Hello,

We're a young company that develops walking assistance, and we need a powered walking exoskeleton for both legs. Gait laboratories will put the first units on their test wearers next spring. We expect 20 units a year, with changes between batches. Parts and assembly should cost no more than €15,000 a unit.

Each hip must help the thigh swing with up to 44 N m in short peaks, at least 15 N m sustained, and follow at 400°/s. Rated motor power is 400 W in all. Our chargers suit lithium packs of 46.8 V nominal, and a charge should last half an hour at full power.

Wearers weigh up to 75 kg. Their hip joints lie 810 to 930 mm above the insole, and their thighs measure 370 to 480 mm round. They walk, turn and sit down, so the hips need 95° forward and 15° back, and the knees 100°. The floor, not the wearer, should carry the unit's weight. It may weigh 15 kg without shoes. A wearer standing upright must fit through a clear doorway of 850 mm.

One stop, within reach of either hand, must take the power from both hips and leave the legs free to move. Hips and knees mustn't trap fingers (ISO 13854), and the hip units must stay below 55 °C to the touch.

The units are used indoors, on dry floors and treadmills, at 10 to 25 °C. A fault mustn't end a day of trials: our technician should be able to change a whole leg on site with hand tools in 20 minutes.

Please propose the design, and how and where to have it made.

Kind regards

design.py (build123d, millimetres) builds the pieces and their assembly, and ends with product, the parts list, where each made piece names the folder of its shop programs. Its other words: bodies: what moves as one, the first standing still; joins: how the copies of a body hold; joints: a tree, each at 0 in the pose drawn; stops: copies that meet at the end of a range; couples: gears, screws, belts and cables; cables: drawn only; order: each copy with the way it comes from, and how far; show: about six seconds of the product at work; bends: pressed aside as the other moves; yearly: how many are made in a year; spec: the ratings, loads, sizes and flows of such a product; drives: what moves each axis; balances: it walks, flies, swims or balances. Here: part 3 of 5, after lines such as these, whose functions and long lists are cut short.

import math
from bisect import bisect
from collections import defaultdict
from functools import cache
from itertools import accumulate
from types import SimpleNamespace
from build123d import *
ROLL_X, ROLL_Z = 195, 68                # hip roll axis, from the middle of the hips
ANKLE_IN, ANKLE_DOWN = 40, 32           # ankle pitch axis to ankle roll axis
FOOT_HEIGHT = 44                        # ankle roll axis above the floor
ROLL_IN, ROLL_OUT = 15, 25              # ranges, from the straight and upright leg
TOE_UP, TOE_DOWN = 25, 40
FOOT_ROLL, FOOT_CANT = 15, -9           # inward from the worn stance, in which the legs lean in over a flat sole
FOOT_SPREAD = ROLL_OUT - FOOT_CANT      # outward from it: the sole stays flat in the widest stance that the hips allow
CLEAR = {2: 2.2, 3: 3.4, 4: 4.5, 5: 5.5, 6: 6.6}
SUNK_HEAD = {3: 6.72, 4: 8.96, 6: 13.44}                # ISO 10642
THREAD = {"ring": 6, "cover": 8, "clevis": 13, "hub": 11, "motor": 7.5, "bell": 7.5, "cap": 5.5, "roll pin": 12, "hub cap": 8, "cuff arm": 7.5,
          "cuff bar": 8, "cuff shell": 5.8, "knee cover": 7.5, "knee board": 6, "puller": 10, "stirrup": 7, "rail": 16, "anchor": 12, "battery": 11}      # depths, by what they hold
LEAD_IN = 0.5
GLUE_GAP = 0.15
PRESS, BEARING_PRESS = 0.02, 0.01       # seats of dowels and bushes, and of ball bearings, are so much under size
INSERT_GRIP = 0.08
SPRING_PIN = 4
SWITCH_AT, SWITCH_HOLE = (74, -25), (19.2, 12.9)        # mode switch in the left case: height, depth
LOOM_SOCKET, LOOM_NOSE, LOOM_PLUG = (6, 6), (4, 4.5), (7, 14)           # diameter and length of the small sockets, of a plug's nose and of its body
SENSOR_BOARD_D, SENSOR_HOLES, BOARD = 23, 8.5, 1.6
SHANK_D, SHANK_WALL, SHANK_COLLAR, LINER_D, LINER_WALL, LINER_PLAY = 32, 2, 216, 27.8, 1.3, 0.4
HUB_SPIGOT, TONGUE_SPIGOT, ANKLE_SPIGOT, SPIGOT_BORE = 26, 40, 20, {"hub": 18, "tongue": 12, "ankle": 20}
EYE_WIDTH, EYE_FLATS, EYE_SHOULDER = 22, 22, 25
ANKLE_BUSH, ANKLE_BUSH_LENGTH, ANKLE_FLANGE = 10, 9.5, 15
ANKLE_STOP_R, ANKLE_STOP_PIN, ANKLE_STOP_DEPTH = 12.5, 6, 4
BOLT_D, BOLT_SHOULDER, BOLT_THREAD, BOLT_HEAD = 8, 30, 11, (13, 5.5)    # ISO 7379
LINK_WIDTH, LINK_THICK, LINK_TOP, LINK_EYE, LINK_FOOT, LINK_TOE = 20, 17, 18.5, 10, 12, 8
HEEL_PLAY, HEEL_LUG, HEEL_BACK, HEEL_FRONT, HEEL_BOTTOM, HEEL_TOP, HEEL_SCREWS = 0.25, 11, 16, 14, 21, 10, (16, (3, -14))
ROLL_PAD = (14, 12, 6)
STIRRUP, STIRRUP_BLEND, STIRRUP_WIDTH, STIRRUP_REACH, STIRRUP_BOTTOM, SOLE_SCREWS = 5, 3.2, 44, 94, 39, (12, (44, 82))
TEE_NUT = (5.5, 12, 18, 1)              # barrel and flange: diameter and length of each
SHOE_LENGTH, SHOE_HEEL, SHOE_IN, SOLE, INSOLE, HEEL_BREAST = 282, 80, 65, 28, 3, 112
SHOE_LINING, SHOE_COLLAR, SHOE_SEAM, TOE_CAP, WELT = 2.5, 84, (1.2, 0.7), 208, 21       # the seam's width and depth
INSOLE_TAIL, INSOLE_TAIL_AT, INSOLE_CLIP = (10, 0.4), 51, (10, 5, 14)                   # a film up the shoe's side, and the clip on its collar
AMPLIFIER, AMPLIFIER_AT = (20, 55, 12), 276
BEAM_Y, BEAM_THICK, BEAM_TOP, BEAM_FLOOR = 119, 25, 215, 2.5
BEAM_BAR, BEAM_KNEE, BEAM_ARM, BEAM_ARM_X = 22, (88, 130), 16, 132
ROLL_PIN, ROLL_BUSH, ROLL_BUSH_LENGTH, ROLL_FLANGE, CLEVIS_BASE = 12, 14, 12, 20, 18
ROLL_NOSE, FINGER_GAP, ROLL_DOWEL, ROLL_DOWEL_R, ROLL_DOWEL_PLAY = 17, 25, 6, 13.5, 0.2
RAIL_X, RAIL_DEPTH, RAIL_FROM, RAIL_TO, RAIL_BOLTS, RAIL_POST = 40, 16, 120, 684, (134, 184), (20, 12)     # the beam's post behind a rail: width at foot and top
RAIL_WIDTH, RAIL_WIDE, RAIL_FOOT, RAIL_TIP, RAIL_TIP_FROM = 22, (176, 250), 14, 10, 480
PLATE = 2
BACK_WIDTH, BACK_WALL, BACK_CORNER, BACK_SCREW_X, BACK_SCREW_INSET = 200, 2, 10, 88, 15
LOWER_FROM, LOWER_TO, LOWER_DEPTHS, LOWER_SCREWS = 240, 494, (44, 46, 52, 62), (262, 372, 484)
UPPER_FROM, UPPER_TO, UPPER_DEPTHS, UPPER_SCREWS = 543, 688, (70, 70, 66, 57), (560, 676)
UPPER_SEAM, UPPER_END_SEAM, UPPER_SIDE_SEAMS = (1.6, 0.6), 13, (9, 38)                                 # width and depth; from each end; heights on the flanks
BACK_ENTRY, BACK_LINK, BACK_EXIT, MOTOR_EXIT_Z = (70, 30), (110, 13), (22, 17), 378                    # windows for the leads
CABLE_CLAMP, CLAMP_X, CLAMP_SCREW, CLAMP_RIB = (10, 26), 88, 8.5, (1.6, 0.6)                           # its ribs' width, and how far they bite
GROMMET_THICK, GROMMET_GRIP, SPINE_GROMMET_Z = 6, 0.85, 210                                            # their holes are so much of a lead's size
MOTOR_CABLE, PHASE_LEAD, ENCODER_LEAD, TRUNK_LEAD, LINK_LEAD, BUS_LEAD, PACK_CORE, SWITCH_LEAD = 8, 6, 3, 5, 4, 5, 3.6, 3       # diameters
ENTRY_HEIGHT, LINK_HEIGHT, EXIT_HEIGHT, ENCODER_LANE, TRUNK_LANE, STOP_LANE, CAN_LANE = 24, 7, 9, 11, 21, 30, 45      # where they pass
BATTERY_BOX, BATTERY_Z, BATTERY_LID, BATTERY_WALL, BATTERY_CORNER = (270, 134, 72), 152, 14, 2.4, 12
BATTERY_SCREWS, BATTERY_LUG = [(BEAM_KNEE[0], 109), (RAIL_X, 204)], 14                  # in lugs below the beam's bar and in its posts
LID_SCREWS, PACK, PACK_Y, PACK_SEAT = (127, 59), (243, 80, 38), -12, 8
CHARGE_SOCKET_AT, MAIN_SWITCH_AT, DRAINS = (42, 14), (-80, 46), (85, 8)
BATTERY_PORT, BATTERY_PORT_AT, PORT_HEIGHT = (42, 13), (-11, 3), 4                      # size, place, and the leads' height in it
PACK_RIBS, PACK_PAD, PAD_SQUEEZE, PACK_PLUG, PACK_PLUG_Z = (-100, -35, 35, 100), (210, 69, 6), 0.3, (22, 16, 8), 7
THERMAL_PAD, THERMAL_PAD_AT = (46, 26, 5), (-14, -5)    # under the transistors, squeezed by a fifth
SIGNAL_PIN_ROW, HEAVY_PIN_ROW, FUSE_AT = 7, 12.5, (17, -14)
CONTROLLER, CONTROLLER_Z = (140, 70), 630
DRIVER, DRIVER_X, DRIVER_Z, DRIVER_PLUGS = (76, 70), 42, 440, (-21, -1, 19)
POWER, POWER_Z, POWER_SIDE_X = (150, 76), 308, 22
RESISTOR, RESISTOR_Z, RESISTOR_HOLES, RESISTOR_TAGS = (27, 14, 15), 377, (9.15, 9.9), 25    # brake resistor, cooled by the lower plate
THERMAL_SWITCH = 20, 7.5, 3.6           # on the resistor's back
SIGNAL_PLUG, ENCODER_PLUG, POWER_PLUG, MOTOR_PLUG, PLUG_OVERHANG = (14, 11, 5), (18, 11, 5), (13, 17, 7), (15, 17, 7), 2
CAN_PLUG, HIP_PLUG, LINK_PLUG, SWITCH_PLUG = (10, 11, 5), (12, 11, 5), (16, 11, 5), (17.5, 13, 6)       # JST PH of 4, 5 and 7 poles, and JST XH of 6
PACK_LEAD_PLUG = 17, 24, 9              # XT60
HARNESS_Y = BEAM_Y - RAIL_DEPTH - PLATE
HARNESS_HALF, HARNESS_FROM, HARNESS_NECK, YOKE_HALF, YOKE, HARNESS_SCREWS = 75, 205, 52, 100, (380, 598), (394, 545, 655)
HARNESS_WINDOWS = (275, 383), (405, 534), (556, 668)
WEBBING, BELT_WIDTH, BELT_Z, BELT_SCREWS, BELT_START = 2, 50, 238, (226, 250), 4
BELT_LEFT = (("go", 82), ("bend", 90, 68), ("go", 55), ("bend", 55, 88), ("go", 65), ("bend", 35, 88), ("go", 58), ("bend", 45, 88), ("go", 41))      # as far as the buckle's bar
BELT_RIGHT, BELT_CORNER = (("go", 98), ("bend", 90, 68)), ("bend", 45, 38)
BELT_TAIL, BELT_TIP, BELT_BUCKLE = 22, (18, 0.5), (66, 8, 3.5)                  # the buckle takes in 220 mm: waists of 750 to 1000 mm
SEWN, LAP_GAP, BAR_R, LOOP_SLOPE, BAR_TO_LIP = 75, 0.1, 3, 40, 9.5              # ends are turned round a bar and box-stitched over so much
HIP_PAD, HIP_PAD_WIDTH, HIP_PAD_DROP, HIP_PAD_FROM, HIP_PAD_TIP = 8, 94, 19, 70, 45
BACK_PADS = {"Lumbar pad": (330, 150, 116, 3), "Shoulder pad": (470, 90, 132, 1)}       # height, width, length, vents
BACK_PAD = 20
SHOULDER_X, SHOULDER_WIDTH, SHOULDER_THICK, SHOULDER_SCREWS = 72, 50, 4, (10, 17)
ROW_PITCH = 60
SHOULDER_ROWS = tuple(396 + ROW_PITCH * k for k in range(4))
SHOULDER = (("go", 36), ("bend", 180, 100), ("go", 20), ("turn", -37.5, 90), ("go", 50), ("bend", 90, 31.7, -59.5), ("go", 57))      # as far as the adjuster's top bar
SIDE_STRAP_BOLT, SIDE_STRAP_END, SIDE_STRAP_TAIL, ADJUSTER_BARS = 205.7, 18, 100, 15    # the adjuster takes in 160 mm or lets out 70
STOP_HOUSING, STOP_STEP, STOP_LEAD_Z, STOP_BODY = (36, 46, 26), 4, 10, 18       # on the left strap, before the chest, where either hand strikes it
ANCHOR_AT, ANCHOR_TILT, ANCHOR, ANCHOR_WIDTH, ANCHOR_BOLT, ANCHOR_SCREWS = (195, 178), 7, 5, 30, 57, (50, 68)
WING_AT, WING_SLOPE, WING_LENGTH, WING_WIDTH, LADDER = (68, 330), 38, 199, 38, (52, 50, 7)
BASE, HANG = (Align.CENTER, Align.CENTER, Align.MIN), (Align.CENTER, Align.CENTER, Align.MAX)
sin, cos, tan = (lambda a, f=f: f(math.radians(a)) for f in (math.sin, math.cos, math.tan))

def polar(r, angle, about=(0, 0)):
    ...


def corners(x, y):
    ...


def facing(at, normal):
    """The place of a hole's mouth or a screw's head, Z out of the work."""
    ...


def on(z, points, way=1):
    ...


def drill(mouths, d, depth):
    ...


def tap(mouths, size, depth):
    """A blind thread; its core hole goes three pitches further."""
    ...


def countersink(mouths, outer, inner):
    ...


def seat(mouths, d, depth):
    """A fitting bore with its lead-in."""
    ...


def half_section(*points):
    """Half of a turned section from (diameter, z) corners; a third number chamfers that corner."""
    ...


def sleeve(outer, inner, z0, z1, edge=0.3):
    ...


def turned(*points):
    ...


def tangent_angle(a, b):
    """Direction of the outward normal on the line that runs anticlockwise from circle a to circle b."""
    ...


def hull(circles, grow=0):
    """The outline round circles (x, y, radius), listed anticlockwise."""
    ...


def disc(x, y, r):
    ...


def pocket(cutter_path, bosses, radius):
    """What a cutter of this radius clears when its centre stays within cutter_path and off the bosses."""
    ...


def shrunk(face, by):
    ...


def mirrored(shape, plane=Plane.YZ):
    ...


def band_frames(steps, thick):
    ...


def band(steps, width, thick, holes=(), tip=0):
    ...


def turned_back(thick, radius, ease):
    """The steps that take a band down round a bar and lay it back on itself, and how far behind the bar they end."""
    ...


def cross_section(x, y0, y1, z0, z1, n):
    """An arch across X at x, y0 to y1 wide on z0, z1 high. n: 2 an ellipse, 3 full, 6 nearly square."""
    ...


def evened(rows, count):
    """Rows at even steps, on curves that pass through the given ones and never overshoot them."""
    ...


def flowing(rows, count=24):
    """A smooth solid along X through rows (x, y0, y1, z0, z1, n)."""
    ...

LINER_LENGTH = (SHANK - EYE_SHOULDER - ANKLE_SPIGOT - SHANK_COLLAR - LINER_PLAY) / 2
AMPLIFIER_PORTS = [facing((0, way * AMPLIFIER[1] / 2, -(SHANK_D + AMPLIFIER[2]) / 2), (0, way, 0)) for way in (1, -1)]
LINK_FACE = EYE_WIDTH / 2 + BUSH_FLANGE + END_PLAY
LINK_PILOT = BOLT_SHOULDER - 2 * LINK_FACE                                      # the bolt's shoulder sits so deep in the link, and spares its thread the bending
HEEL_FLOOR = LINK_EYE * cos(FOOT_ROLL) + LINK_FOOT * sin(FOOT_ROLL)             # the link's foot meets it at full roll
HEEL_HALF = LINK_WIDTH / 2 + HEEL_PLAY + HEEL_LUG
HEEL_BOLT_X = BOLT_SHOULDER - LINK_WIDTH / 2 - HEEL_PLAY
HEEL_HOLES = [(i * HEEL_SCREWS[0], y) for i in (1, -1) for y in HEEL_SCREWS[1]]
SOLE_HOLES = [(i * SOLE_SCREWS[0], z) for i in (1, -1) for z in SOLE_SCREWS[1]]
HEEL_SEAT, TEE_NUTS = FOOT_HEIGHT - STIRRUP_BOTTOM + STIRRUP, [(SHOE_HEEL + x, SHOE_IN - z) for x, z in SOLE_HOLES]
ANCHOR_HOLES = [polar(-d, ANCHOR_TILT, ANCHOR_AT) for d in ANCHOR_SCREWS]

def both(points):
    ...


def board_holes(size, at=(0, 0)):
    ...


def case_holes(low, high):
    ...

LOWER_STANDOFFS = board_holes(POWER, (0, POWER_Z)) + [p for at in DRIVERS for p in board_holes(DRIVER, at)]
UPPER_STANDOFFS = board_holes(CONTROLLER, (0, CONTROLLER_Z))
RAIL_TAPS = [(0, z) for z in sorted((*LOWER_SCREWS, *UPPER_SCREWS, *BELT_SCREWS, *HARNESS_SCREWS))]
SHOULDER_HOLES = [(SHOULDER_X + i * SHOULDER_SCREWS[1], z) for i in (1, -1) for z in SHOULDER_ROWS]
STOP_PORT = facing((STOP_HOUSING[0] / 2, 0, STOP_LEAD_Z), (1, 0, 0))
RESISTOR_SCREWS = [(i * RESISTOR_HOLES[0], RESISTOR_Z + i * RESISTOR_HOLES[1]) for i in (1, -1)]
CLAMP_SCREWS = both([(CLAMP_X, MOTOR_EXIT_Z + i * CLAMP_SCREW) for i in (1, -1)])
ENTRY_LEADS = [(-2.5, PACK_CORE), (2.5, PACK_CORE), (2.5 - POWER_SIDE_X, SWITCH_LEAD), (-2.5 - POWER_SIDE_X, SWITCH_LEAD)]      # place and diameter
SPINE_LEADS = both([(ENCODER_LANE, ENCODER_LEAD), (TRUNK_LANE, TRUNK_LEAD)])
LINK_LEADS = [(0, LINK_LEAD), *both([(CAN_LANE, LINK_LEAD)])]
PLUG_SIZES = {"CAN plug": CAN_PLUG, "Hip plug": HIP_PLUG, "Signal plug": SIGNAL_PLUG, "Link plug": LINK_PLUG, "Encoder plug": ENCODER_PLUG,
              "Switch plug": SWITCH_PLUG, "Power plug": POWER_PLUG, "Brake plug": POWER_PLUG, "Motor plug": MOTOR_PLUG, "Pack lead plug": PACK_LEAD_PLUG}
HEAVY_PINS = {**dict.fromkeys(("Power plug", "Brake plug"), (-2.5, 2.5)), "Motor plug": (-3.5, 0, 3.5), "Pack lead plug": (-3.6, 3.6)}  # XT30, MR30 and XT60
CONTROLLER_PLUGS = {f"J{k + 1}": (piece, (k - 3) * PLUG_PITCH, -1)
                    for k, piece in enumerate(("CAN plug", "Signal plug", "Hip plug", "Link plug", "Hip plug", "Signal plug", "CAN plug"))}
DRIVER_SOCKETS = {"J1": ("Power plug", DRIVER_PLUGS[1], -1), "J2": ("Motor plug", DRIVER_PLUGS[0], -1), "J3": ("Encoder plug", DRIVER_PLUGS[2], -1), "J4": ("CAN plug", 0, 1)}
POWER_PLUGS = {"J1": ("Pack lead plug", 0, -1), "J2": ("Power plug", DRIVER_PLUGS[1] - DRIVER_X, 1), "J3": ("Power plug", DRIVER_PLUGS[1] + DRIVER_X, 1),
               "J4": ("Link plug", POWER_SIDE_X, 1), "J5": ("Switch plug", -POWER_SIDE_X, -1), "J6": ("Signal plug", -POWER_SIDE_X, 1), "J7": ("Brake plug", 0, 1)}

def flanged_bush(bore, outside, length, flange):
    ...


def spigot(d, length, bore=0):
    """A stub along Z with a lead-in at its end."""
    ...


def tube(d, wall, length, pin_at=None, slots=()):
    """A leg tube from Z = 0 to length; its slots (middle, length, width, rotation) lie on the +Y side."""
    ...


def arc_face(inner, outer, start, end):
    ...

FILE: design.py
def make_shank_liner():  # two of them fill the shank tube
    return tube(LINER_D, LINER_WALL, LINER_LENGTH)


def make_sole_amplifier():
    with BuildPart() as box:
        with Locations((0, 0, 1.5 - SHANK_D / 2)):
            Box(*AMPLIFIER[:2], AMPLIFIER[2] + 1.5, align=HANG)
        fillet(box.edges().group_by(Axis.Z)[0], 3)
        Cylinder(SHANK_D / 2, AMPLIFIER[1], rotation=(90, 0, 0), mode=Mode.SUBTRACT)
        drill(AMPLIFIER_PORTS, *LOOM_NOSE)  # sockets for the loom and for the insole's lead
    return box.part


# ================================================================ ankle and foot
def make_ankle_end():
    r, half = SHANK_D / 2, EYE_WIDTH / 2
    with BuildPart() as end:
        with BuildSketch():
            Circle(r)
            Rectangle(2 * r, EYE_FLATS, align=(Align.CENTER, Align.MIN))
        extrude(amount=half, both=True)
        with Locations(facing((0, EYE_FLATS, 0), (0, 1, 0))):
            Cylinder(r - 0.1, EYE_SHOULDER - EYE_FLATS, align=BASE)
        add(facing((0, EYE_SHOULDER, 0), (0, 1, 0)) * spigot(SHANK_D - 2 * SHANK_WALL - GLUE_GAP, ANKLE_SPIGOT, SPIGOT_BORE["ankle"]))
        for way in (1, -1):  # seat of a bush, and the slot that ends the ankle's swing
            seat(on(way * half, [(0, 0)], way), ANKLE_BUSH, half)
            with BuildSketch(Plane.XY.offset(way * half)):
                SlotArc(Edge.make_circle(ANKLE_STOP_R, start_angle=90 - TOE_UP, end_angle=90 + TOE_DOWN), ANKLE_STOP_PIN + 0.2)
            extrude(amount=-way * ANKLE_STOP_DEPTH, mode=Mode.SUBTRACT)
        drill(on(r, [(0, EYE_SHOULDER + ANKLE_SPIGOT / 2)]), SPRING_PIN, SHANK_D)
    return end.part

def make_ankle_link():
    eye, back = (-ANKLE_DOWN, -ANKLE_IN), -LINK_FACE - LINK_THICK
    canted = lambda y, z: polar(z, FOOT_CANT + 90, polar(y, FOOT_CANT, eye))
    instep, crown, throat = canted(3, LINK_FOOT), canted(LINK_EYE, -LINK_FOOT), canted(LINK_EYE, 2)
    ball = -LINK_EYE, (LINK_EYE * cos(FOOT_SPREAD) - HEEL_FLOOR) / sin(FOOT_SPREAD)  # from here the foot is cut away, and lies on the clevis at full spread
    toe = polar(LINK_TOE, FOOT_SPREAD - 90, ball)
    with BuildPart() as link:
        with BuildSketch(Plane.YZ):
            Polygon((LINK_TOP, -LINK_FACE), (-14, -LINK_FACE), instep, canted(-LINK_EYE, LINK_FOOT), canted(*ball), canted(*toe), crown, throat, (-6, back), (LINK_TOP, back), align=None)
            for corner, radius in ((crown, 10), (throat, 6), ((-6, back), 8), (instep, 6), ((-14, -LINK_FACE), 10), ((LINK_TOP, back), 5)):
                fillet(vertices().sort_by_distance((*corner, 0))[0], radius)
        extrude(amount=LINK_WIDTH / 2, both=True)
        seat([facing((LINK_WIDTH / 2, *eye), (1, 0, 0))], ANKLE_BUSH, LINK_WIDTH)
        seat(on(-LINK_FACE, [(0, 0)]), BOLT_D, LINK_PILOT)
        drill(on(-LINK_FACE, [(0, 0)]), 6, LINK_THICK)
        drill(on(-LINK_FACE, [(0, ANKLE_STOP_R)]), ANKLE_STOP_PIN - PRESS, LINK_THICK)
    return link.part


def make_heel_clevis():
    gap = LINK_WIDTH / 2 + HEEL_PLAY
    with BuildPart() as clevis:
        with BuildSketch(Plane.YZ):
            Polygon((HEEL_TOP, -HEEL_BACK), (HEEL_TOP, HEEL_FRONT), (-HEEL_BOTTOM, HEEL_FRONT), (-HEEL_BOTTOM, -HEEL_BACK), align=None)
            fillet(vertices().sort_by_distance((HEEL_TOP, HEEL_FRONT, 0))[0], 11)
            fillet(vertices().sort_by_distance((-HEEL_BOTTOM, HEEL_FRONT, 0))[0], 4)
        extrude(amount=HEEL_HALF, both=True)
        with BuildSketch(Plane.XZ.offset(HEEL_FLOOR)):
            Rectangle(2 * gap, 3 * HEEL_BACK)
        extrude(amount=-HEEL_FLOOR - HEEL_TOP, mode=Mode.SUBTRACT)
        with BuildSketch(Plane.XZ.offset(HEEL_FLOOR)):  # bed of the rubber pad
            RectangleRounded(ROLL_PAD[0] + 0.4, ROLL_PAD[1] + 0.4, 3.2)
        extrude(amount=LINK_EYE + ROLL_PAD[2] - HEEL_FLOOR, mode=Mode.SUBTRACT)
        drill([facing((HEEL_HALF, 0, 0), (1, 0, 0))], BOLT_HEAD[0] + 0.5, HEEL_HALF - HEEL_BOLT_X)
        seat([facing((HEEL_BOLT_X, 0, 0), (1, 0, 0))], BOLT_D, HEEL_LUG)
        drill([facing((-HEEL_HALF, 0, 0), (-1, 0, 0))], 6, HEEL_LUG)
        tap(on(-HEEL_BACK, HEEL_HOLES, -1), 4, THREAD["stirrup"])
    return clevis.part


def make_roll_pad():
    with BuildPart() as pad:
        with BuildSketch():
            RectangleRounded(*ROLL_PAD[:2], 3)
        extrude(amount=ROLL_PAD[2])
    return pad.part


def make_link_bush():
    return turned(sleeve(ANKLE_BUSH, BOLT_D + 0.03, -LINK_WIDTH / 2, LINK_WIDTH / 2))


def make_ankle_bush():
    return flanged_bush(BOLT_D, ANKLE_BUSH, ANKLE_BUSH_LENGTH, ANKLE_FLANGE)


def make_shoulder_bolt():
    (head, high), tip = BOLT_HEAD, -BOLT_SHOULDER - BOLT_THREAD
    with BuildPart() as bolt:
        revolve(half_section((0, high), (head, high, LEAD_IN), (head, 0), (BOLT_D - 0.02, 0), (BOLT_D - 0.02, -BOLT_SHOULDER, 0.2), (6, -BOLT_SHOULDER), (6, tip, 0.6), (0, tip)), Axis.Z)
        with BuildSketch(Plane.XY.offset(high)):
            RegularPolygon(2, 6, major_radius=False)
        extrude(amount=-3.3, mode=Mode.SUBTRACT)
    return bolt.part


def angle_bracket(thick, first, second, width, holes, corner, radius):
    """A strip bent once; its outside faces lie on Z = 0 (first leg, along X) and X = 0 (second leg, along Z)."""
    with BuildPart() as bracket:
        with BuildSketch(Plane.XZ):
            Polygon((0, 0), (first, 0), (first, thick), (thick, thick), (thick, second), (0, second), align=None)
            fillet(vertices().sort_by_distance((thick, thick, 0))[0], radius)
            fillet(vertices().sort_by_distance((0, 0, 0))[0], radius + thick)
        extrude(amount=width / 2, both=True)
        fillet(bracket.edges().filter_by(Axis.Z).group_by(Axis.X)[-1] + bracket.edges().filter_by(Axis.X).group_by(Axis.Z)[-1], corner)
        for leg, along, across, d in holes:
            drill([facing((along, across, 0), (0, 0, -1)) if leg == 1 else facing((0, across, along), (-1, 0, 0))], d, thick)
    return bracket.part


STIRRUP_HOLES = on(0, [(z - HEEL_BACK, x) for x, z in SOLE_HOLES], -1) + [facing((0, x, y + STIRRUP_BOTTOM), (-1, 0, 0)) for x, y in HEEL_HOLES]


def make_stirrup():  # X runs in under the heel, Z up the clevis
    reach, height = STIRRUP_REACH - HEEL_BACK, STIRRUP_BOTTOM + HEEL_TOP
    with BuildPart() as stirrup:
        with BuildSketch(Plane.XZ):
            Polygon((0, 0), (reach, 0), (reach, STIRRUP), (STIRRUP, STIRRUP), (STIRRUP, height), (0, height), align=None)
            for corner, radius in (((STIRRUP, STIRRUP), STIRRUP_BLEND), ((0, 0), STIRRUP), ((STIRRUP, height), 2)):
                fillet(vertices().sort_by_distance((*corner, 0))[0], radius)
        extrude(amount=STIRRUP_WIDTH / 2, both=True)
        drill(STIRRUP_HOLES, CLEAR[4], STIRRUP)
    return stirrup.part


def make_stirrup_tread():  # level with the heel piece, so the leg stands on the floor through its stirrup
    near = HEEL_BACK + STIRRUP + 1
    with BuildPart() as tread:
        with BuildSketch():
            with Locations((0, (near + STIRRUP_REACH) / 2)):
                RectangleRounded(STIRRUP_WIDTH, STIRRUP_REACH - near, 3)
            with Locations(*SOLE_HOLES):
                Circle(4.75, mode=Mode.SUBTRACT)
        extrude(amount=FOOT_HEIGHT - STIRRUP_BOTTOM)
    return tread.part


# safety shoe, X from heel to toe, Y outward: x, inner edge, outer edge, height, fullness
SHOE_ROWS = [(5, -6, 6, 80, 3), (8, -16, 16, 92, 3), (18, -27, 27, 100, 3.2), (42, -35, 35, 102, 3.2), (80, -36, 36, 102, 3), (112, -37, 39, 104, 2.6), (145, -42, 44, 88, 2.4),
             (185, -49, 48, 71, 2.6), (220, -48, 43, 69, 3), (250, -41, 32, 66, 3), (268, -30, 18, 58, 2.8), (275, -20, 7, 49, 2.5), (277, -12, -1, 40, 2.3)]


def shoe_row(x):
    _, inner, outer, _, high, n = min(evened([(*row[:3], SOLE, *row[3:]) for row in SHOE_ROWS], 600), key=lambda row: abs(row[0] - x))
    return inner, outer, high, n


def shoe_side(x, z, inset=0):
    """How far out the outer quarter stands at this place."""
    inner, outer, high, n = shoe_row(x)
    return (inner + outer) / 2 + ((outer - inner) / 2 - inset) * (1 - ((z - SOLE) / (high - inset - SOLE)) ** n) ** (1 / n)


def shoe_plan(grow):
    rim = [(x, y1) for x, _, y1, _, _ in SHOE_ROWS[1:-1]] + [(SHOE_ROWS[-1][0] + 0.5, -6.5)] + [(x, y0) for x, y0, _, _, _ in SHOE_ROWS[-2:0:-1]] + [(SHOE_ROWS[0][0] - 0.5, 0)]
    ways = [(Vector(b) - Vector(a)).normalized() for a, b in zip(rim[-1:] + rim[:-1], rim[1:] + rim[:1])]
    return Face(Wire([Edge.make_spline([Vector(p) + Vector(-w.Y, w.X) * grow for p, w in zip(rim, ways)], periodic=True)]))


@cache
def make_heel_piece():  # made as an orthotist makes it, with a notch for the stirrup
    with BuildPart() as heel:
        with BuildSketch():
            add(shoe_plan(3))
            with Locations((HEEL_BREAST, 0)):
                Rectangle(SHOE_LENGTH, SHOE_LENGTH, align=(Align.MIN, Align.CENTER), mode=Mode.SUBTRACT)
            with Locations((SHOE_HEEL, SHOE_IN - STIRRUP_REACH - 0.5)):
                RectangleRounded(STIRRUP_WIDTH + 1, STIRRUP_REACH, 3, align=(Align.CENTER, Align.MIN), mode=Mode.SUBTRACT)
        extrude(amount=HEEL_SEAT / 2, both=True)
    return heel.part


def make_tee_nut():
    barrel, length, flange, thick = TEE_NUT
    return turned((4, -length), (barrel, -length, 0.3), (barrel, 0), (flange, 0), (flange, thick), (4, thick))


@cache
def make_left_shoe_sole():
    with BuildPart() as sole:
        extrude(shoe_plan(3), SOLE, dir=(0, 0, 1))
        with BuildSketch(Plane.XZ):
            with BuildLine():  # toe spring
                RadiusArc((205, 0), (SHOE_LENGTH + 3, 14), -230)
                Polyline((SHOE_LENGTH + 3, 14), (SHOE_LENGTH + 3, -1), (205, -1), (205, 0))
            make_face()
            Polygon((-5, -1), (160, -1), (156, 1), (HEEL_BREAST, HEEL_SEAT), (-5, HEEL_SEAT), align=None)  # flat heel seat, and the waist
            with Locations(*[(x, 0) for x in (172, 186, 200)]):  # tread
                Rectangle(5, 8)
        extrude(amount=60, both=True, mode=Mode.SUBTRACT)
        with BuildSketch(Plane.XY.offset(WELT)):  # the line of the welt
            add(shoe_plan(4))
            add(shoe_plan(3 - SHOE_SEAM[1]), mode=Mode.SUBTRACT)
        extrude(amount=SHOE_SEAM[0], mode=Mode.SUBTRACT)
        drill(on(SOLE, TEE_NUTS), TEE_NUT[0], SOLE)  # its supplier punches these through the stirrup as a template
    return sole.part


@cache
def make_left_shoe_upper():
    inside = [(x + 2.5 * (x < 30) - 3 * (x > 260), y0 + SHOE_LINING, y1 - SHOE_LINING, SOLE - 1, high - 3, n) for x, y0, y1, high, n in SHOE_ROWS[:-1]]
    with BuildPart() as upper:
        add(flowing([(x, y0, y1, SOLE, high, n) for x, y0, y1, high, n in SHOE_ROWS]))
        add(flowing(inside), mode=Mode.SUBTRACT)
        with BuildSketch(Plane.XZ):  # the collar dips under the ankle bone
            with BuildLine():
                Spline((-5, 96), (25, 91), (65, 82), (100, 92), (116, 115))
                Polyline((116, 115), (-5, 115), (-5, 96))
            make_face()
        extrude(amount=60, both=True, mode=Mode.SUBTRACT)
        (inner, outer, high, n), (width, depth) = shoe_row(TOE_CAP), SHOE_SEAM
        seam = Face(cross_section(TOE_CAP, inner - 2, outer + 2, SOLE - 2, high + 2, n)) - Face(cross_section(TOE_CAP, inner + depth, outer - depth, SOLE - 1, high - depth, n))
        extrude(seam, width, dir=(1, 0, 0), mode=Mode.SUBTRACT)  # the seam of the toe cap
    return upper.part


@cache
def make_left_shoe_laces():
    rows = evened([(x, y0, y1, SOLE, high, n) for x, y0, y1, high, n in SHOE_ROWS], 200)
    crest = lambda x: min(rows, key=lambda r: abs(r[0] - x))[4]
    path = [Vector(x, 1 + (13 if k % 2 else -13), crest(x) + 1.7) for k, x in enumerate(range(120, 184, 7))]
    with BuildPart() as laces:
        for a, b in zip(path, path[1:]):
            with Locations(Plane((a + b) / 2, x_dir=b - a, z_dir=Vector(0, 0, 1) - (b - a).normalized() * (b - a).normalized().Z)):
                Box((b - a).length + 3, 4, 2.4)
    return laces.part


INSOLE_LEAD = INSOLE_TAIL_AT, shoe_side(INSOLE_TAIL_AT, SHOE_COLLAR + 4 - INSOLE_CLIP[2]) + INSOLE_CLIP[1] / 2 + 0.3, SHOE_COLLAR + 4


@cache
def make_left_insole():  # with pressure sensors under heel and toe; its flat tail lies on the lining, and the round lead begins outside the shoe
    (width, film), (length, thick, high), top = INSOLE_TAIL, INSOLE_CLIP, SHOE_COLLAR + 1
    lining = [(shoe_side(INSOLE_TAIL_AT, z, SHOE_LINING) - 0.5, z) for z in range(SOLE, top + 1, 3)]
    with BuildPart() as insole:
        extrude(Pos(0, 0, SOLE) * shoe_plan(-7), INSOLE, dir=(0, 0, 1))
        with Locations((45, 0, SOLE + INSOLE), (205, -8, SOLE + INSOLE)):
            Cylinder(14, 0.5, align=BASE)
        with BuildSketch(Plane.YZ.offset(INSOLE_TAIL_AT)):
            with BuildLine():
                for skin in (0, film):
                    Spline(*[(y - skin, z) for y, z in lining])
                for y, z in (lining[0], lining[-1]):
                    Line((y, z), (y - film, z))
            make_face()
            for (y, z), to in ((lining[0], 20), (lining[-1], INSOLE_LEAD[1])):
                Polygon((y - film / 2, z), (to, z), (to, z + film), (y - film / 2, z + film), align=None)
        extrude(amount=width / 2, both=True)
        with Locations(INSOLE_LEAD):
            Box(length, thick, high, align=HANG)
    return insole.part


def make_right_shoe_sole():
    return mirrored(make_left_shoe_sole(), Plane.XZ)


def make_right_shoe_upper():
    return mirrored(make_left_shoe_upper(), Plane.XZ)


def make_right_shoe_laces():
    return mirrored(make_left_shoe_laces(), Plane.XZ)


def make_right_insole():
    return mirrored(make_left_insole(), Plane.XZ)


# ================================================================ pelvis and back unit: X across, Y up, Z to the rear
def make_pelvis_beam():
    eye, half, (foot, top) = (ROLL_X, ROLL_Z), BEAM_BAR / 2, RAIL_POST
    throat = polar(ROLL_NOSE - half, tangent_angle((*BEAM_KNEE, half), (*eye, ROLL_NOSE)), eye)
    ease = math.degrees(ROLL_DOWEL_PLAY / ROLL_DOWEL_R)
    lug = hull([(*p, BATTERY_LUG / 2) for p in (BEAM_KNEE, BATTERY_SCREWS[0])])
    post = hull([(RAIL_X, BEAM_KNEE[1], foot / 2), (RAIL_X, BEAM_TOP - top / 2, top / 2)])
    bar = [hull([(*p, half) for p in ends]) for ends in (((-half, BEAM_KNEE[1]), BEAM_KNEE), (BEAM_KNEE, throat))]
    arm_root = BEAM_ARM_X, BEAM_KNEE[1] + (throat[1] - BEAM_KNEE[1]) * (BEAM_ARM_X - BEAM_KNEE[0]) / (throat[0] - BEAM_KNEE[0])
    arm = [hull([(*p, BEAM_ARM / 2) for p in ends]) for ends in ((arm_root, (BEAM_ARM_X, ANCHOR_HOLES[1][1])), ANCHOR_HOLES)]

    def plan(*more):  # inside corners are as round as the finger that they spare
        with BuildSketch() as blank:
            add([*bar, post, lug, disc(*eye, ROLL_NOSE), *more])
        with BuildSketch() as rounded:
            add(shrunk(pocket(blank.face(), [], FINGER_GAP / 2), FINGER_GAP / 2))
            add(Pos(*eye) * pocket(arc_face(ROLL_DOWEL_R, 2 * ROLL_NOSE, ease - ROLL_IN, ROLL_OUT - ease), [], ROLL_DOWEL / 2 + ROLL_DOWEL_PLAY), mode=Mode.SUBTRACT)
            split(bisect_by=Plane.YZ)
            mirror(about=Plane.YZ)
        return rounded.sketch

    with BuildPart() as beam:
        extrude(plan(), BEAM_THICK, dir=(0, 0, 1))
        extrude(plan(*arm), BEAM_ARM, dir=(0, 0, 1))
        with Locations((0, BEAM_KNEE[1])):  # the web between the posts
            Box(2 * RAIL_X, BEAM_TOP - BEAM_KNEE[1], BEAM_FLOOR, align=(Align.CENTER, Align.MIN, Align.MIN))
        seat(on(BEAM_THICK, both([eye])), ROLL_BUSH, BEAM_THICK)
        countersink(on(0, both([eye]), -1), ROLL_BUSH + 2 * LEAD_IN, ROLL_BUSH)
        tap(on(0, both([(RAIL_X, z) for z in RAIL_BOLTS]), -1), 6, THREAD["rail"])
        tap(on(0, both(ANCHOR_HOLES), -1), 5, THREAD["anchor"])
        tap(on(BEAM_THICK, both(BATTERY_SCREWS)), 5, THREAD["battery"])
    return beam.part


def make_spine_rail():
    edge = [(RAIL_FOOT / 2, RAIL_FROM), *((RAIL_WIDTH / 2, z) for z in RAIL_WIDE), (RAIL_TIP / 2, RAIL_TIP_FROM), (RAIL_TIP / 2, RAIL_TO)]
    with BuildPart() as rail:
        with BuildSketch():
            Polygon(*edge, *[(-x, y) for x, y in edge[::-1]], align=None)
        extrude(amount=-RAIL_DEPTH)
        drill(on(0, [(0, z) for z in RAIL_BOLTS]), CLEAR[6], RAIL_DEPTH)
        drill(on(0, RAIL_TAPS), 4, RAIL_DEPTH)
    return rail.part


def back_plate(low, high, rail_screws, standoffs):
    with BuildPart() as plate:
        with BuildSketch():
            with Locations((0, (low + high) / 2)):
                RectangleRounded(BACK_WIDTH, high - low, BACK_CORNER)
        extrude(amount=PLATE)
        drill(on(PLATE, both([(RAIL_X, z) for z in rail_screws]) + case_holes(low, high)), CLEAR[4], PLATE)
        drill(on(PLATE, standoffs), 4.2, PLATE)
    return plate.part


def make_lower_plate():
    return back_plate(LOWER_FROM, LOWER_TO, LOWER_SCREWS, LOWER_STANDOFFS + RESISTOR_SCREWS + CLAMP_SCREWS)


def make_upper_plate():
    return back_plate(UPPER_FROM, UPPER_TO, UPPER_SCREWS, UPPER_STANDOFFS)


def back_case(low, high, depths, windows, seams=False):
    """A shell on Z = 0, with its depths at four even steps from the bottom up, and rounded ends."""
    def skin(inset):
        r, half = BACK_CORNER - inset, BACK_WIDTH / 2 - inset
        curl = [(r * (1 - cos(a)), r * (1 - sin(a))) for a in (8, 25, 45, 65, 90)]
        rows = [(low + inset + x, e, depths[0]) for x, e in curl] + [(low + (high - low) * k / 3, 0, depths[k]) for k in (1, 2)] + [(high - inset - x, e, depths[3]) for x, e in curl[::-1]]
        rows = [(y, e - half, half - e, -inset, depth - inset - e, 5) for y, e, depth in rows]
        return Rot(0, 0, 90) * flowing(rows, 44)

    with BuildPart() as case:
        add(skin(0))
        if seams:  # they part the end caps and the side panels from the back
            with BuildPart(mode=Mode.SUBTRACT):
                with Locations((0, low + UPPER_END_SEAM), (0, high - UPPER_END_SEAM)):
                    Box(2 * BACK_WIDTH, UPPER_SEAM[0], 2 * BACK_WIDTH)
                with Locations(*[(0, (low + high) / 2, z) for z in UPPER_SIDE_SEAMS]):
                    Box(2 * BACK_WIDTH, high - low - 2 * UPPER_END_SEAM, UPPER_SEAM[0])
                add(skin(UPPER_SEAM[1]), mode=Mode.SUBTRACT)
        add(skin(BACK_WALL), mode=Mode.SUBTRACT)
        with Locations(*case_holes(low, high)):  # bosses for the inserts
            Cylinder(5.5, 10, align=BASE)
        with Locations(*[(math.copysign(BACK_WIDTH / 2 - 5, x), y) for x, y in case_holes(low, high)]):
            Box(8, 6, 10, align=BASE)
        drill(on(0, case_holes(low, high), -1), 5 - INSERT_GRIP, 8)
        for plane, width, height in windows:
            with BuildSketch(plane):
                RectangleRounded(width, 2 * height, 5)
            extrude(amount=6, both=True, mode=Mode.SUBTRACT)
    return case.part


def make_lower_case():
    exits = [(Plane.YZ.shift_origin((0, MOTOR_EXIT_Z, 0)).offset(i * BACK_WIDTH / 2), *BACK_EXIT) for i in (1, -1)]
    return back_case(LOWER_FROM, LOWER_TO, LOWER_DEPTHS, [(Plane.XZ.offset(-LOWER_FROM), *BACK_ENTRY), (Plane.XZ.offset(-LOWER_TO), *BACK_LINK), *exits])


def make_upper_case():
    return back_case(UPPER_FROM, UPPER_TO, UPPER_DEPTHS, [(Plane.XZ.offset(-UPPER_FROM), *BACK_LINK)], seams=True)


def lead_grommet(size, leads, height, radius=5):
    """Rubber that fills a window and grips the leads in it; they are pushed in from the side, through slits."""
    with BuildPart() as grommet:
        with BuildSketch():
            Rectangle(*size, align=(Align.CENTER, Align.MIN))
            fillet(vertices().group_by(Axis.Y)[-1], radius)
            for x, d in leads:
                with Locations((x, height)):
                    Circle(round(GROMMET_GRIP * d, 1) / 2, mode=Mode.SUBTRACT)
                    Rectangle(0.6, size[1], align=(Align.CENTER, Align.MIN), mode=Mode.SUBTRACT)
        extrude(amount=GROMMET_THICK / 2, both=True)
    return grommet.part


def make_entry_grommet():
    return lead_grommet(BACK_ENTRY, ENTRY_LEADS, ENTRY_HEIGHT)


def make_exit_grommet():
    return lead_grommet(BACK_EXIT, [(0, MOTOR_CABLE)], EXIT_HEIGHT)


def make_cable_clamp():  # two of them close on a motor cable's jacket, and take its pull off the plugs
    (length, width), (rib, bite) = CABLE_CLAMP, CLAMP_RIB
    with BuildPart() as clamp:
        with BuildSketch():
            RectangleRounded(length, width, 2)
        extrude(amount=EXIT_HEIGHT)
        with BuildSketch(Plane.XY.offset(EXIT_HEIGHT)):
            Rectangle(length, MOTOR_CABLE / 2, align=(Align.CENTER, Align.MIN))
            with Locations(*both([(length / 4, MOTOR_CABLE / 2)])):
                Ellipse(rib / 2, bite, mode=Mode.SUBTRACT)
        revolve(axis=Axis((0, 0, EXIT_HEIGHT), (1, 0, 0)), mode=Mode.SUBTRACT)
        drill(on(EXIT_HEIGHT, [(0, CLAMP_SCREW), (0, -CLAMP_SCREW)]), CLEAR[3], EXIT_HEIGHT)
    return clamp.part


def make_lower_grommet():
    return lead_grommet(BACK_LINK, [*LINK_LEADS, (-STOP_LANE, LINK_LEAD)], LINK_HEIGHT)


def make_upper_grommet():
    return lead_grommet(BACK_LINK, LINK_LEADS + SPINE_LEADS, LINK_HEIGHT)


def make_spine_grommet():
    return lead_grommet((2 * RAIL_X - RAIL_WIDTH, RAIL_DEPTH), SPINE_LEADS, RAIL_DEPTH / 2, 2)


def make_battery_grommet():
    return lead_grommet(BATTERY_PORT, [(x - BATTERY_PORT_AT[0], d) for x, d in ENTRY_LEADS], PORT_HEIGHT, 3)


def make_brake_resistor():
    with BuildPart() as resistor:
        Box(*RESISTOR, align=BASE)
        with BuildSketch():
            with Locations(*[(x, y - RESISTOR_Z) for x, y in RESISTOR_SCREWS]):
                Rectangle(RESISTOR[0] - 2 * RESISTOR_HOLES[0], 8)
                Circle(1.6, mode=Mode.SUBTRACT)
        extrude(amount=2)
        with Locations((0, 0, RESISTOR[2] / 2)):
            Cylinder(1, 2 * RESISTOR_TAGS, rotation=(0, 90, 0))
    return resistor.part


def make_thermal_switch():
    with BuildPart() as switch:
        Box(*THERMAL_SWITCH, align=BASE)
        fillet(switch.edges().filter_by(Axis.X), 1)
    return switch.part


def board(size, plugs, pegs=()):
    with BuildPart() as part:
        with BuildSketch():
            RectangleRounded(*size, 2)
        extrude(amount=BOARD)
        drill(on(BOARD, board_holes(size)), 3.2, BOARD)
        pins = [(x + step, edge * (size[1] / 2 - HEAVY_PIN_ROW - PLUG_SIZES[piece][1] + POWER_PLUG[1])) for piece, x, edge in plugs.values() for step in HEAVY_PINS.get(piece, ())]
        for places, d in ((pins, 1.9), (pegs, 2.4)):
            if places:
                drill(on(BOARD, places), d, BOARD)
    return part.part


def make_controller_board():
    return board(CONTROLLER, CONTROLLER_PLUGS)


def make_driver_board():
    return board(DRIVER, DRIVER_SOCKETS)


def make_power_board():
    return board(POWER, POWER_PLUGS, [FUSE_AT])


def make_thermal_pad():
    with BuildPart() as pad:
        Box(*THERMAL_PAD, align=BASE)
    return pad.part


def plug(size):  # a board socket with its keyed plug
    with BuildPart() as part:
        Box(*size, align=BASE)
        with Locations((0, size[1] / 2, size[2])):
            Box(size[0] / 3, size[1], 1, mode=Mode.SUBTRACT)
    return part.part


def make_signal_plug():
    return plug(SIGNAL_PLUG)


def make_can_plug():
    return plug(CAN_PLUG)


def make_hip_plug():
    return plug(HIP_PLUG)


def make_link_plug():
    return plug(LINK_PLUG)


def make_switch_plug():
    return plug(SWITCH_PLUG)


def make_encoder_plug():
    return plug(ENCODER_PLUG)


def make_pack_lead_plug():
    return plug(PACK_LEAD_PLUG)


def make_power_plug():
    return plug(POWER_PLUG)


def make_brake_plug():
    return plug(POWER_PLUG)


def make_motor_plug():
    return plug(MOTOR_PLUG)


def make_battery_box():
    width, height, depth = *BATTERY_BOX[:2], BATTERY_BOX[2] - BATTERY_LID
    wall, screws = BATTERY_WALL, both([(x, z - BATTERY_Z) for x, z in BATTERY_SCREWS])
    with BuildPart() as box:
        with BuildSketch():
            RectangleRounded(width, height, BATTERY_CORNER)
        extrude(amount=depth)
        fillet(box.edges().group_by(Axis.Z)[0], 6)
        with BuildPart(mode=Mode.SUBTRACT) as room:
            with BuildSketch(Plane.XY.offset(wall)):
                RectangleRounded(width - 2 * wall, height - 2 * wall, BATTERY_CORNER - wall)
            extrude(amount=depth)
            fillet(room.edges().group_by(Axis.Z)[0], 6 - wall)
        with BuildSketch(Plane.XY.offset(wall)):  # cradle of the pack and bosses of the lid
            with Locations(*[(x, PACK_Y) for x in PACK_RIBS]):
                Rectangle(2.4, PACK[1] + 8)
        extrude(amount=PACK_SEAT - wall)
        with BuildSketch(Plane.XY.offset(wall)):
            with Locations(*[(x, PACK_Y + i * (PACK[1] / 2 + 1.5)) for x in PACK_RIBS for i in (1, -1)]):
                Rectangle(14, 2.4)
            with Locations(*both([(PACK[0] / 2 + 1.5, PACK_Y)])):
                Rectangle(2.4, PACK[1])
        extrude(amount=PACK_SEAT + 22)
        with Locations(*[(x, PACK_Y + i * (PACK[1] / 2 + 5.5), wall) for x in PACK_RIBS for i in (1, -1)]):
            Box(2.4, 8, PACK_SEAT + 14, align=BASE)
        with Locations(*on(depth, corners(*LID_SCREWS))):
            Cylinder(5, depth - 6, align=HANG)
        drill(on(depth, corners(*LID_SCREWS)), 4 - INSERT_GRIP, 7)
        drill(on(wall, screws), CLEAR[5], wall)
        for rim, mode in ((wall, Mode.ADD), (0, Mode.SUBTRACT)):  # seat of the grommet on the way to the power board
            with BuildSketch(Plane.XZ.offset(-height / 2)):
                with Locations((BATTERY_PORT_AT[0], BATTERY_PORT_AT[1] - rim)):
                    Rectangle(BATTERY_PORT[0] + 2 * rim, BATTERY_PORT[1] + 2 * rim, align=(Align.CENTER, Align.MIN))
                fillet(vertices().group_by(Axis.Y)[-1], 3 + rim)
            extrude(amount=GROMMET_THICK, mode=mode)
        drill([facing((x, -height / 2, z), (0, -1, 0)) for x, z in both([DRAINS])], 3, wall + 1)  # drains
        drill([facing((-width / 2, *CHARGE_SOCKET_AT), (-1, 0, 0))], 8.3, wall)
        with BuildSketch(Plane.YZ.offset(width / 2)):  # field for the rating label
            with Locations((0, 38)):
                RectangleRounded(94, 26, 3)
        extrude(amount=-0.6, mode=Mode.SUBTRACT)
    return box.part


def make_battery_lid():
    width, height, wall, reach = *BATTERY_BOX[:2], BATTERY_WALL, BATTERY_BOX[2] - BATTERY_LID - PACK_SEAT - PACK[2] - (1 - PAD_SQUEEZE) * PACK_PAD[2]
    with BuildPart() as lid:
        with BuildSketch():
            RectangleRounded(width, height, BATTERY_CORNER)
        extrude(amount=BATTERY_LID)
        fillet(lid.edges().group_by(Axis.Z)[-1], 9)
        with BuildPart(mode=Mode.SUBTRACT) as room:
            with BuildSketch():
                RectangleRounded(width - 2 * wall, height - 2 * wall, BATTERY_CORNER - wall)
            extrude(amount=BATTERY_LID - wall)
            fillet(room.edges().group_by(Axis.Z)[-1], 9 - wall)
        with Locations(*corners(*LID_SCREWS)):
            Cylinder(5, BATTERY_LID - 4, align=BASE)
        for y, length, depth in ((0, height - 2 * wall - 2, 0), (PACK_Y + (PACK_PAD[1] - PACK[1]) / 2, PACK_PAD[1] - 8, reach)):  # ribs that press on the pack's pad
            with Locations(*[(x, y, BATTERY_LID - wall) for x in PACK_RIBS]):
                Box(2.4, length, BATTERY_LID - wall + depth, align=HANG)
        drill(on(BATTERY_LID, corners(*LID_SCREWS)), 6.4, BATTERY_LID - 4)
        drill(on(4, corners(*LID_SCREWS)), CLEAR[3], 4)
        with Locations((*MAIN_SWITCH_AT, BATTERY_LID)):
            Box(*SWITCH_HOLE, wall, align=HANG, mode=Mode.SUBTRACT)
    return lid.part


def make_battery_pack():  # 26 cells of size 18650 in two holders, under their protection board
    cell, low = 18.4, -PACK[1] / 2
    with BuildPart() as pack:
        with BuildSketch(Plane.XZ.offset(-low)):
            with Locations((0, PACK[2] / 2)):
                with GridLocations(cell + 0.2, cell + 0.2, 13, 2):
                    Circle(cell / 2)
        extrude(amount=-69)
        for y, high in ((low, 9), (low + 60, 9)):
            with Locations((0, y + high / 2, 0)):
                Box(PACK[0], high, PACK[2], align=BASE)
        with Locations((0, (low + 69 + PACK[1] / 2) / 2, 2)):
            Box(PACK[0] - 30, PACK[1] - 69, PACK[2] - 4, align=BASE)
        with Locations((0, PACK[1] / 2, PACK_PLUG_Z)):
            Box(*PACK_PLUG, mode=Mode.SUBTRACT)
    return pack.part


def make_pack_plug():
    with BuildPart() as part:
        Box(*PACK_PLUG)
    return part.part


def make_pack_pad():
    with BuildPart() as pad:
        with BuildSketch():
            RectangleRounded(*PACK_PAD[:2], 4)
        extrude(amount=PACK_PAD[2])
    return pad.part


def make_charge_socket():
    return turned((0, -13), (6.5, -13), (6.5, -8), (8, -8), (8, 0), (10, 0), (10, 2), (5.6, 2), (5.6, -7), (2, -7), (2, 0.5), (0, 0.5))


def make_stop_button():  # 16 mm panel hole
    return turned((0, -STOP_BODY), (15, -STOP_BODY), (15, -12), (16, -12), (16, 0), (22, 0), (22, 4), (14, 4), (14, 11), (29, 11), (29, 16), (24, 20), (0, 21))


def make_stop_housing():
    (length, width, depth), wall, screws = STOP_HOUSING, BATTERY_WALL, [(0, i * SHOULDER_SCREWS[1]) for i in (1, -1)]
    with BuildPart() as housing:
        with BuildSketch():
            RectangleRounded(length, width, 8)
        extrude(amount=depth)
        fillet(housing.edges().group_by(Axis.Z)[-1], 3)
        with BuildSketch():
            RectangleRounded(length - 2 * wall, width - 2 * wall, 8 - wall)
            with Locations(*screws):
                Circle(5, mode=Mode.SUBTRACT)
        extrude(amount=depth - wall, mode=Mode.SUBTRACT)
        drill(on(0, screws, -1), 5 - INSERT_GRIP, 8)
        drill(on(depth, [(0, 0)]), 16.2, wall)
        drill([STOP_PORT], 6, wall)
    return housing.part


def make_button_grommet():
    bore = GROMMET_GRIP * LINK_LEAD
    return turned((bore, -4), (6, -4, 0.3), (6, 0), (9, 0), (9, 1.5), (bore + 1.6, 8), (bore, 8))


def make_button_nut():
    return turned((16, 0), (22, 0), (22, 4), (16, 4))

# ================================================================ harness
def make_harness_plate():
    half = [(HARNESS_HALF, HARNESS_FROM), (HARNESS_HALF, YOKE[0] - YOKE_HALF + HARNESS_HALF), *((YOKE_HALF, z) for z in YOKE), (HARNESS_NECK, YOKE[1] + 24), (HARNESS_NECK, RAIL_TO + 4)]
    with BuildPart() as plate:
        with BuildSketch():
            Polygon(*half, *[(-x, y) for x, y in half[::-1]], align=None)
            fillet(vertices(), 14)
            for low, high in HARNESS_WINDOWS:
                with Locations((0, (low + high) / 2)):
                    RectangleRounded(56, high - low, 12, mode=Mode.SUBTRACT)
        extrude(amount=PLATE)
        drill(on(PLATE, both([(RAIL_X, z) for z in (*BELT_SCREWS, *HARNESS_SCREWS)])), CLEAR[4], PLATE)
        drill(on(PLATE, both([*SHOULDER_HOLES, WING_AT])), 5.4, PLATE)
        drill(on(PLATE, case_holes(UPPER_FROM, UPPER_TO)[:2] + case_holes(LOWER_FROM, LOWER_TO)[2:]), 9, PLATE)  # the cases' screws pass here
    return plate.part


def back_pad(name):
    _, width, length, vents = BACK_PADS[name]
    with BuildPart() as pad:
        with BuildSketch():
            RectangleRounded(width, length, 32)
            with GridLocations(RAIL_X, 0, vents, 1):
                SlotOverall(length - 56, 15, rotation=90, mode=Mode.SUBTRACT)
        extrude(amount=BACK_PAD)
    return pad.part


def make_lumbar_pad():
    return back_pad("Lumbar pad")


def make_shoulder_pad():
    return back_pad("Shoulder pad")


def clamp_plate(size, holes):
    with BuildPart() as plate:
        with BuildSketch():
            RectangleRounded(*size, 6)
        extrude(amount=PLATE)
        drill(on(PLATE, holes), CLEAR[4], PLATE)
    return plate.part


def make_belt_plate():
    return clamp_plate((2 * RAIL_X + 24, BELT_WIDTH - 6), both([(RAIL_X, z - BELT_Z) for z in BELT_SCREWS]))


def make_strap_plate():
    return clamp_plate((SHOULDER_WIDTH, 20), both([(SHOULDER_SCREWS[1], 0)]))


def inside_of(steps, lining, start, last):
    """The first steps of a belt, for a pad that lies inside it."""
    steps = [(s[0], s[1], s[2] - lining) if s[0] == "bend" else s for s in steps[:last]]
    return (("go", steps[0][1] + BELT_START - start), *steps[1:])


def other_hand(steps):
    return tuple((s[0], -s[1], s[2]) if s[0] == "turn" else (*s[:3], -s[3]) if len(s) > 3 else s for s in steps)


# The right belt is sewn round the buckle's sliding bar. The left belt humps over that loop, and its pull draws the bar against the frame, which pinches it.
LAYER = WEBBING + LAP_GAP
LOOP, LOOP_REACH = turned_back(WEBBING, BAR_R, BAR_R + LAYER)
HUMP = (("bend", -LOOP_SLOPE, BAR_R), LOOP[1], ("bend", 2 * LOOP_SLOPE, BAR_R + LAYER), LOOP[1], ("bend", -LOOP_SLOPE, BAR_R))
BUCKLE = band_frames(BELT_LEFT, WEBBING)[-1] * Pos(LOOP_REACH, 0, 0)
BAR_FOOT, CORNER_END = (BUCKLE * Pos(0, 0, 2 * LAYER)).position, band_frames((*BELT_RIGHT, BELT_CORNER), WEBBING)[-1].position
BELT_FRONT = (CORNER_END.X + BAR_FOOT.X + 2 * BELT_START) / sin(BELT_CORNER[1])
BELT_SIDE = BAR_FOOT.Z - CORNER_END.Z - BELT_FRONT * cos(BELT_CORNER[1])
BELT_LAP = ("go", BELT_FRONT - LOOP_REACH)
RIGHT_WAIST = (*BELT_RIGHT, ("go", BELT_SIDE), BELT_CORNER)
RIGHT_RETURN = (BELT_LAP, ("bend", -BELT_CORNER[1], BELT_CORNER[2] + LAYER), ("go", SEWN - BELT_LAP[1] - math.radians(BELT_CORNER[1]) * BELT_CORNER[2]))
LEFT_TAIL = (BELT_LAP, ("bend", BELT_CORNER[1], BELT_CORNER[2] + 2 * LAYER), ("go", BELT_TAIL))

# A shoulder strap is sewn round the adjuster's top bar. The side strap is reeved round the middle bar, and its tail is pinched under the lip.
SHOULDER_LOOP, SHOULDER_REACH = turned_back(SHOULDER_THICK, SHOULDER_THICK, SHOULDER_THICK)
SHOULDER_RETURN = (*SHOULDER_LOOP, ("go", SHOULDER[-1][1] - SHOULDER_REACH), ("bend", -25, SHOULDER[-2][2] + SHOULDER_THICK + LAP_GAP, -SHOULDER[-2][3]))
SHOULDER_START = Plane((SHOULDER_X, HARNESS_Y, SHOULDER_ROWS[-1] - SHOULDER_SCREWS[0]), x_dir=(0, 0, 1), z_dir=(0, -1, 0)).location
STOP_SEAT = SHOULDER_START * band_frames(SHOULDER, SHOULDER_THICK)[STOP_STEP] * Pos(SHOULDER[STOP_STEP][1] / 2, 0, 0) * Rot(0, 180, 0)

BELT_HOLES = [(0, RAIL_X - BELT_START, z - BELT_Z, CLEAR[4]) for z in BELT_SCREWS]
hole_pair = lambda k, x: [(k, x, i * SHOULDER_SCREWS[1], CLEAR[4]) for i in (1, -1)]
STRAP_HOLES = hole_pair(0, SHOULDER_SCREWS[0]) + [hole for k in (1, 2, 3) for hole in hole_pair(1, SHOULDER_SCREWS[0] + k * ROW_PITCH - SHOULDER[0][1])]
STOP_HOLES = hole_pair(STOP_STEP, SHOULDER[STOP_STEP][1] / 2)
WEBBINGS = {  # steps, width, thickness, holes by their step, cut-off corner
    "Left belt": ((*BELT_LEFT, *HUMP, *LEFT_TAIL), BELT_WIDTH, WEBBING, BELT_HOLES),
    "Right belt": ((*RIGHT_WAIST, ("go", BELT_FRONT), *LOOP, *RIGHT_RETURN), BELT_WIDTH, WEBBING, BELT_HOLES),
    "Left hip pad": (inside_of(BELT_LEFT, HIP_PAD, HIP_PAD_FROM, 5), HIP_PAD_WIDTH, HIP_PAD, (), HIP_PAD_TIP),
    "Right hip pad": ((*inside_of(RIGHT_WAIST, HIP_PAD, HIP_PAD_FROM, 4), ("go", 14)), HIP_PAD_WIDTH, HIP_PAD),
    "Left shoulder strap": ((*SHOULDER, *SHOULDER_RETURN), SHOULDER_WIDTH, SHOULDER_THICK, STRAP_HOLES + STOP_HOLES),
    "Right shoulder strap": (other_hand((*SHOULDER, *SHOULDER_RETURN)), SHOULDER_WIDTH, SHOULDER_THICK, STRAP_HOLES),
    "Side strap": ((("go", SIDE_STRAP_END + SIDE_STRAP_BOLT - ADJUSTER_BARS), *LOOP, ("go", SIDE_STRAP_TAIL)), SHOULDER_WIDTH, WEBBING, [(0, SIDE_STRAP_END, 0, CLEAR[6])]),
    "Wing strap": ((("go", WING_LENGTH),), WING_WIDTH, WEBBING, [(0, 7, 0, CLEAR[4])]),
}


def make_left_belt():
    return band(*WEBBINGS["Left belt"])


def make_right_belt():
    return band(*WEBBINGS["Right belt"])


def make_left_hip_pad():
    return band(*WEBBINGS["Left hip pad"])


def make_right_hip_pad():
    return band(*WEBBINGS["Right hip pad"])


def make_left_shoulder_strap():
    return band(*WEBBINGS["Left shoulder strap"])


def make_right_shoulder_strap():
    return band(*WEBBINGS["Right shoulder strap"])


def make_side_strap():
    return band(*WEBBINGS["Side strap"])


def make_wing_strap():
    return band(*WEBBINGS["Wing strap"])


ANCHOR_LEGS = (ANCHOR, ANCHOR_SCREWS[1] + 10, ANCHOR_BOLT + 15, ANCHOR_WIDTH, [(1, d, 0, CLEAR[5]) for d in ANCHOR_SCREWS] + [(2, ANCHOR_BOLT, 0, CLEAR[6])], 8, 1.5 * ANCHOR)


def make_strap_anchor():
    return angle_bracket(*ANCHOR_LEGS)


def buckle_bar(x, z, radius, length):
    with Locations((x, 0, z)):
        Cylinder(radius, length, rotation=(90, 0, 0))


def make_belt_buckle():  # its sliding bar is drawn as one with the frame, where it locks
    (length, rim, thick), width = BELT_BUCKLE, BELT_WIDTH + 1
    with BuildPart() as buckle:
        with BuildSketch():
            with Locations((BAR_TO_LIP + rim - length / 2, 0)):
                RectangleRounded(length, width + 2 * rim, 5)
                RectangleRounded(length - 2 * rim, width, 0.4, mode=Mode.SUBTRACT)
        extrude(amount=-thick)
        buckle_bar(0, 2 * LAYER - BAR_R, BAR_R, width + 2 * rim - 1)
    return buckle.part


def make_belt_tip():  # crimped on the belt's end
    length, wall = BELT_TIP
    with BuildPart() as tip:
        with Locations((wall, 0, WEBBING / 2)):
            Box(length, BELT_WIDTH + 2 * wall, WEBBING + 2 * wall, align=(Align.MAX, Align.CENTER, Align.CENTER))
        fillet(tip.edges().group_by(Axis.X)[-1].filter_by(Axis.Y), 1)
        with Locations((0, 0, WEBBING / 2)):
            Box(length, BELT_WIDTH, WEBBING, align=(Align.MAX, Align.CENTER, Align.CENTER), mode=Mode.SUBTRACT)
    return tip.part


def make_strap_buckle():
    lip, half, high = ADJUSTER_BARS + BAR_TO_LIP, SHOULDER_WIDTH / 2 + 0.5, 2 * SHOULDER_THICK + 0.5
    with BuildPart() as buckle:
        with BuildSketch(Plane.XY.offset(-high)):
            with Locations((-SHOULDER_THICK - 1, 0)):
                RectangleRounded(SHOULDER_THICK + lip + 9, 2 * half + 8, 3, align=(Align.MIN, Align.CENTER))
            Rectangle(4 * lip, 2 * half, mode=Mode.SUBTRACT)
        extrude(amount=high + 0.5)
        buckle_bar(0, -SHOULDER_THICK, SHOULDER_THICK, 2 * half + 2)
        buckle_bar(ADJUSTER_BARS, -WEBBING - BAR_R, BAR_R, 2 * half + 2)
        with Locations((lip, 0, -high)):  # the lip presses into the tail
            Box(8, 2 * half + 2, high - WEBBING - LAYER + 0.2, align=(Align.MIN, Align.CENTER, Align.MIN))
    return buckle.part


def make_ladder_lock():
    length, width, thick = LADDER
    with BuildPart() as lock:
        with BuildSketch():
            with Locations((length / 2, 0)):
                Trapezoid(width + 6, length, 84, rotation=90)
            fillet(vertices(), 6)
            with Locations((length - 9, 0)):
                SlotOverall(WING_WIDTH + 4, 8, rotation=90, mode=Mode.SUBTRACT)
            with Locations((length - 26, 10), (length - 26, -10)):
                RectangleRounded(9, 14, 3, mode=Mode.SUBTRACT)
        extrude(amount=thick)
    return lock.part


# ================================================================ standard parts
HEADS = {"ISO4762": {2: (3.8, 2), 3: (5.5, 3), 4: (7, 4), 5: (8.5, 5), 6: (10, 6)}, "ISO7380": {3: (5.7, 1.65), 4: (7.6, 2.2), 5: (9.5, 2.75), 6: (10.5, 3.3)}}
BEARINGS = {"608": (8, 12.5, 22, 7), "6001": (12, 17.1, 28, 8), "6901": (12, 15.8, 24, 6)}
WASHERS = {"ISO7089 M3": (3.2, 7, 0.5), "ISO7089 M4": (4.3, 9, 0.8), "washer ISO 7093 M4": (4.3, 12, 1), "washer ISO 7093 M5": (5.3, 15, 1.2), "washer ISO 7093 M6": (6.4, 18, 1.6)}


def make_screw(standard, d, length):
    tip = [(d, -length, 0.12 * d), (0, -length)]
    if standard == "ISO4762":
        (head, high), key = HEADS[standard][d], 0.75 * d
        top = [(0, high), (head, high, 0.08 * d), (head, 0), (d, 0)]
    elif standard == "ISO7380":
        (head, high), key = HEADS[standard][d], 0.6 * d
        top = [(0, high), (0.75 * d, high), (0.9 * head, 0.4 * high), (head, 0.15 * high), (head, 0), (d, 0)]
    elif standard == "ISO10642":
        high, key, top = 0, 0.6 * d, [(0, 0), (SUNK_HEAD[d], 0), (d, (d - SUNK_HEAD[d]) / 2)]
    else:
        high, key, top = 0, d / 2, [(0, 0), (d, 0)]
    with BuildPart() as screw:
        revolve(half_section(*top, *tip), Axis.Z)
        with BuildSketch(Plane.XY.offset(high)):
            RegularPolygon(key / 2, 6, major_radius=False)
        extrude(amount=-0.35 * d, mode=Mode.SUBTRACT)
    return screw.part


def make_pin(d, length):
    return turned((0, 0), (d, 0, 0.1 * d), (d, length, 0.1 * d), (0, length))


def make_spring_pin(length):
    return turned((SPRING_PIN - 1.6, -length / 2), (SPRING_PIN, -length / 2, 0.4), (SPRING_PIN, length / 2, 0.4), (SPRING_PIN - 1.6, length / 2))


def make_bearing(number, ring):
    bore, split, outside, width = BEARINGS[number]
    if ring == "inner":
        return turned(sleeve(split, bore, 0, width))
    shield = (split + outside) / 2 + 1
    return turned((split + 0.05, 0.3), (shield, 0.3), (shield, 0), (outside, 0, 0.3), (outside, width, 0.3), (shield, width), (shield, width - 0.3), (split + 0.05, width - 0.3))


def make_ring(bore, outside, z0, z1):
    return turned((bore, z0), (outside, z0), (outside, z1), (bore, z1))


def make_washer(name):
    return make_ring(*WASHERS[name][:2], 0, WASHERS[name][2])


def make_clinch_nut(d):
    shank, body, high = {3: (4.2, 6.3, 1.5), 4: (5.4, 7.9, 2)}[d]
    return turned((d, -0.9), (shank, -0.9), (shank, 0), (body, 0), (body, high), (d, high))


def make_lock_nut():
    with BuildPart() as nut:
        with BuildSketch():
            RegularPolygon(5, 6, major_radius=False)
        extrude(amount=5.2)
        Cylinder(4.5, 7, align=BASE)
        Cylinder(3, 7, align=BASE, mode=Mode.SUBTRACT)
    return nut.part
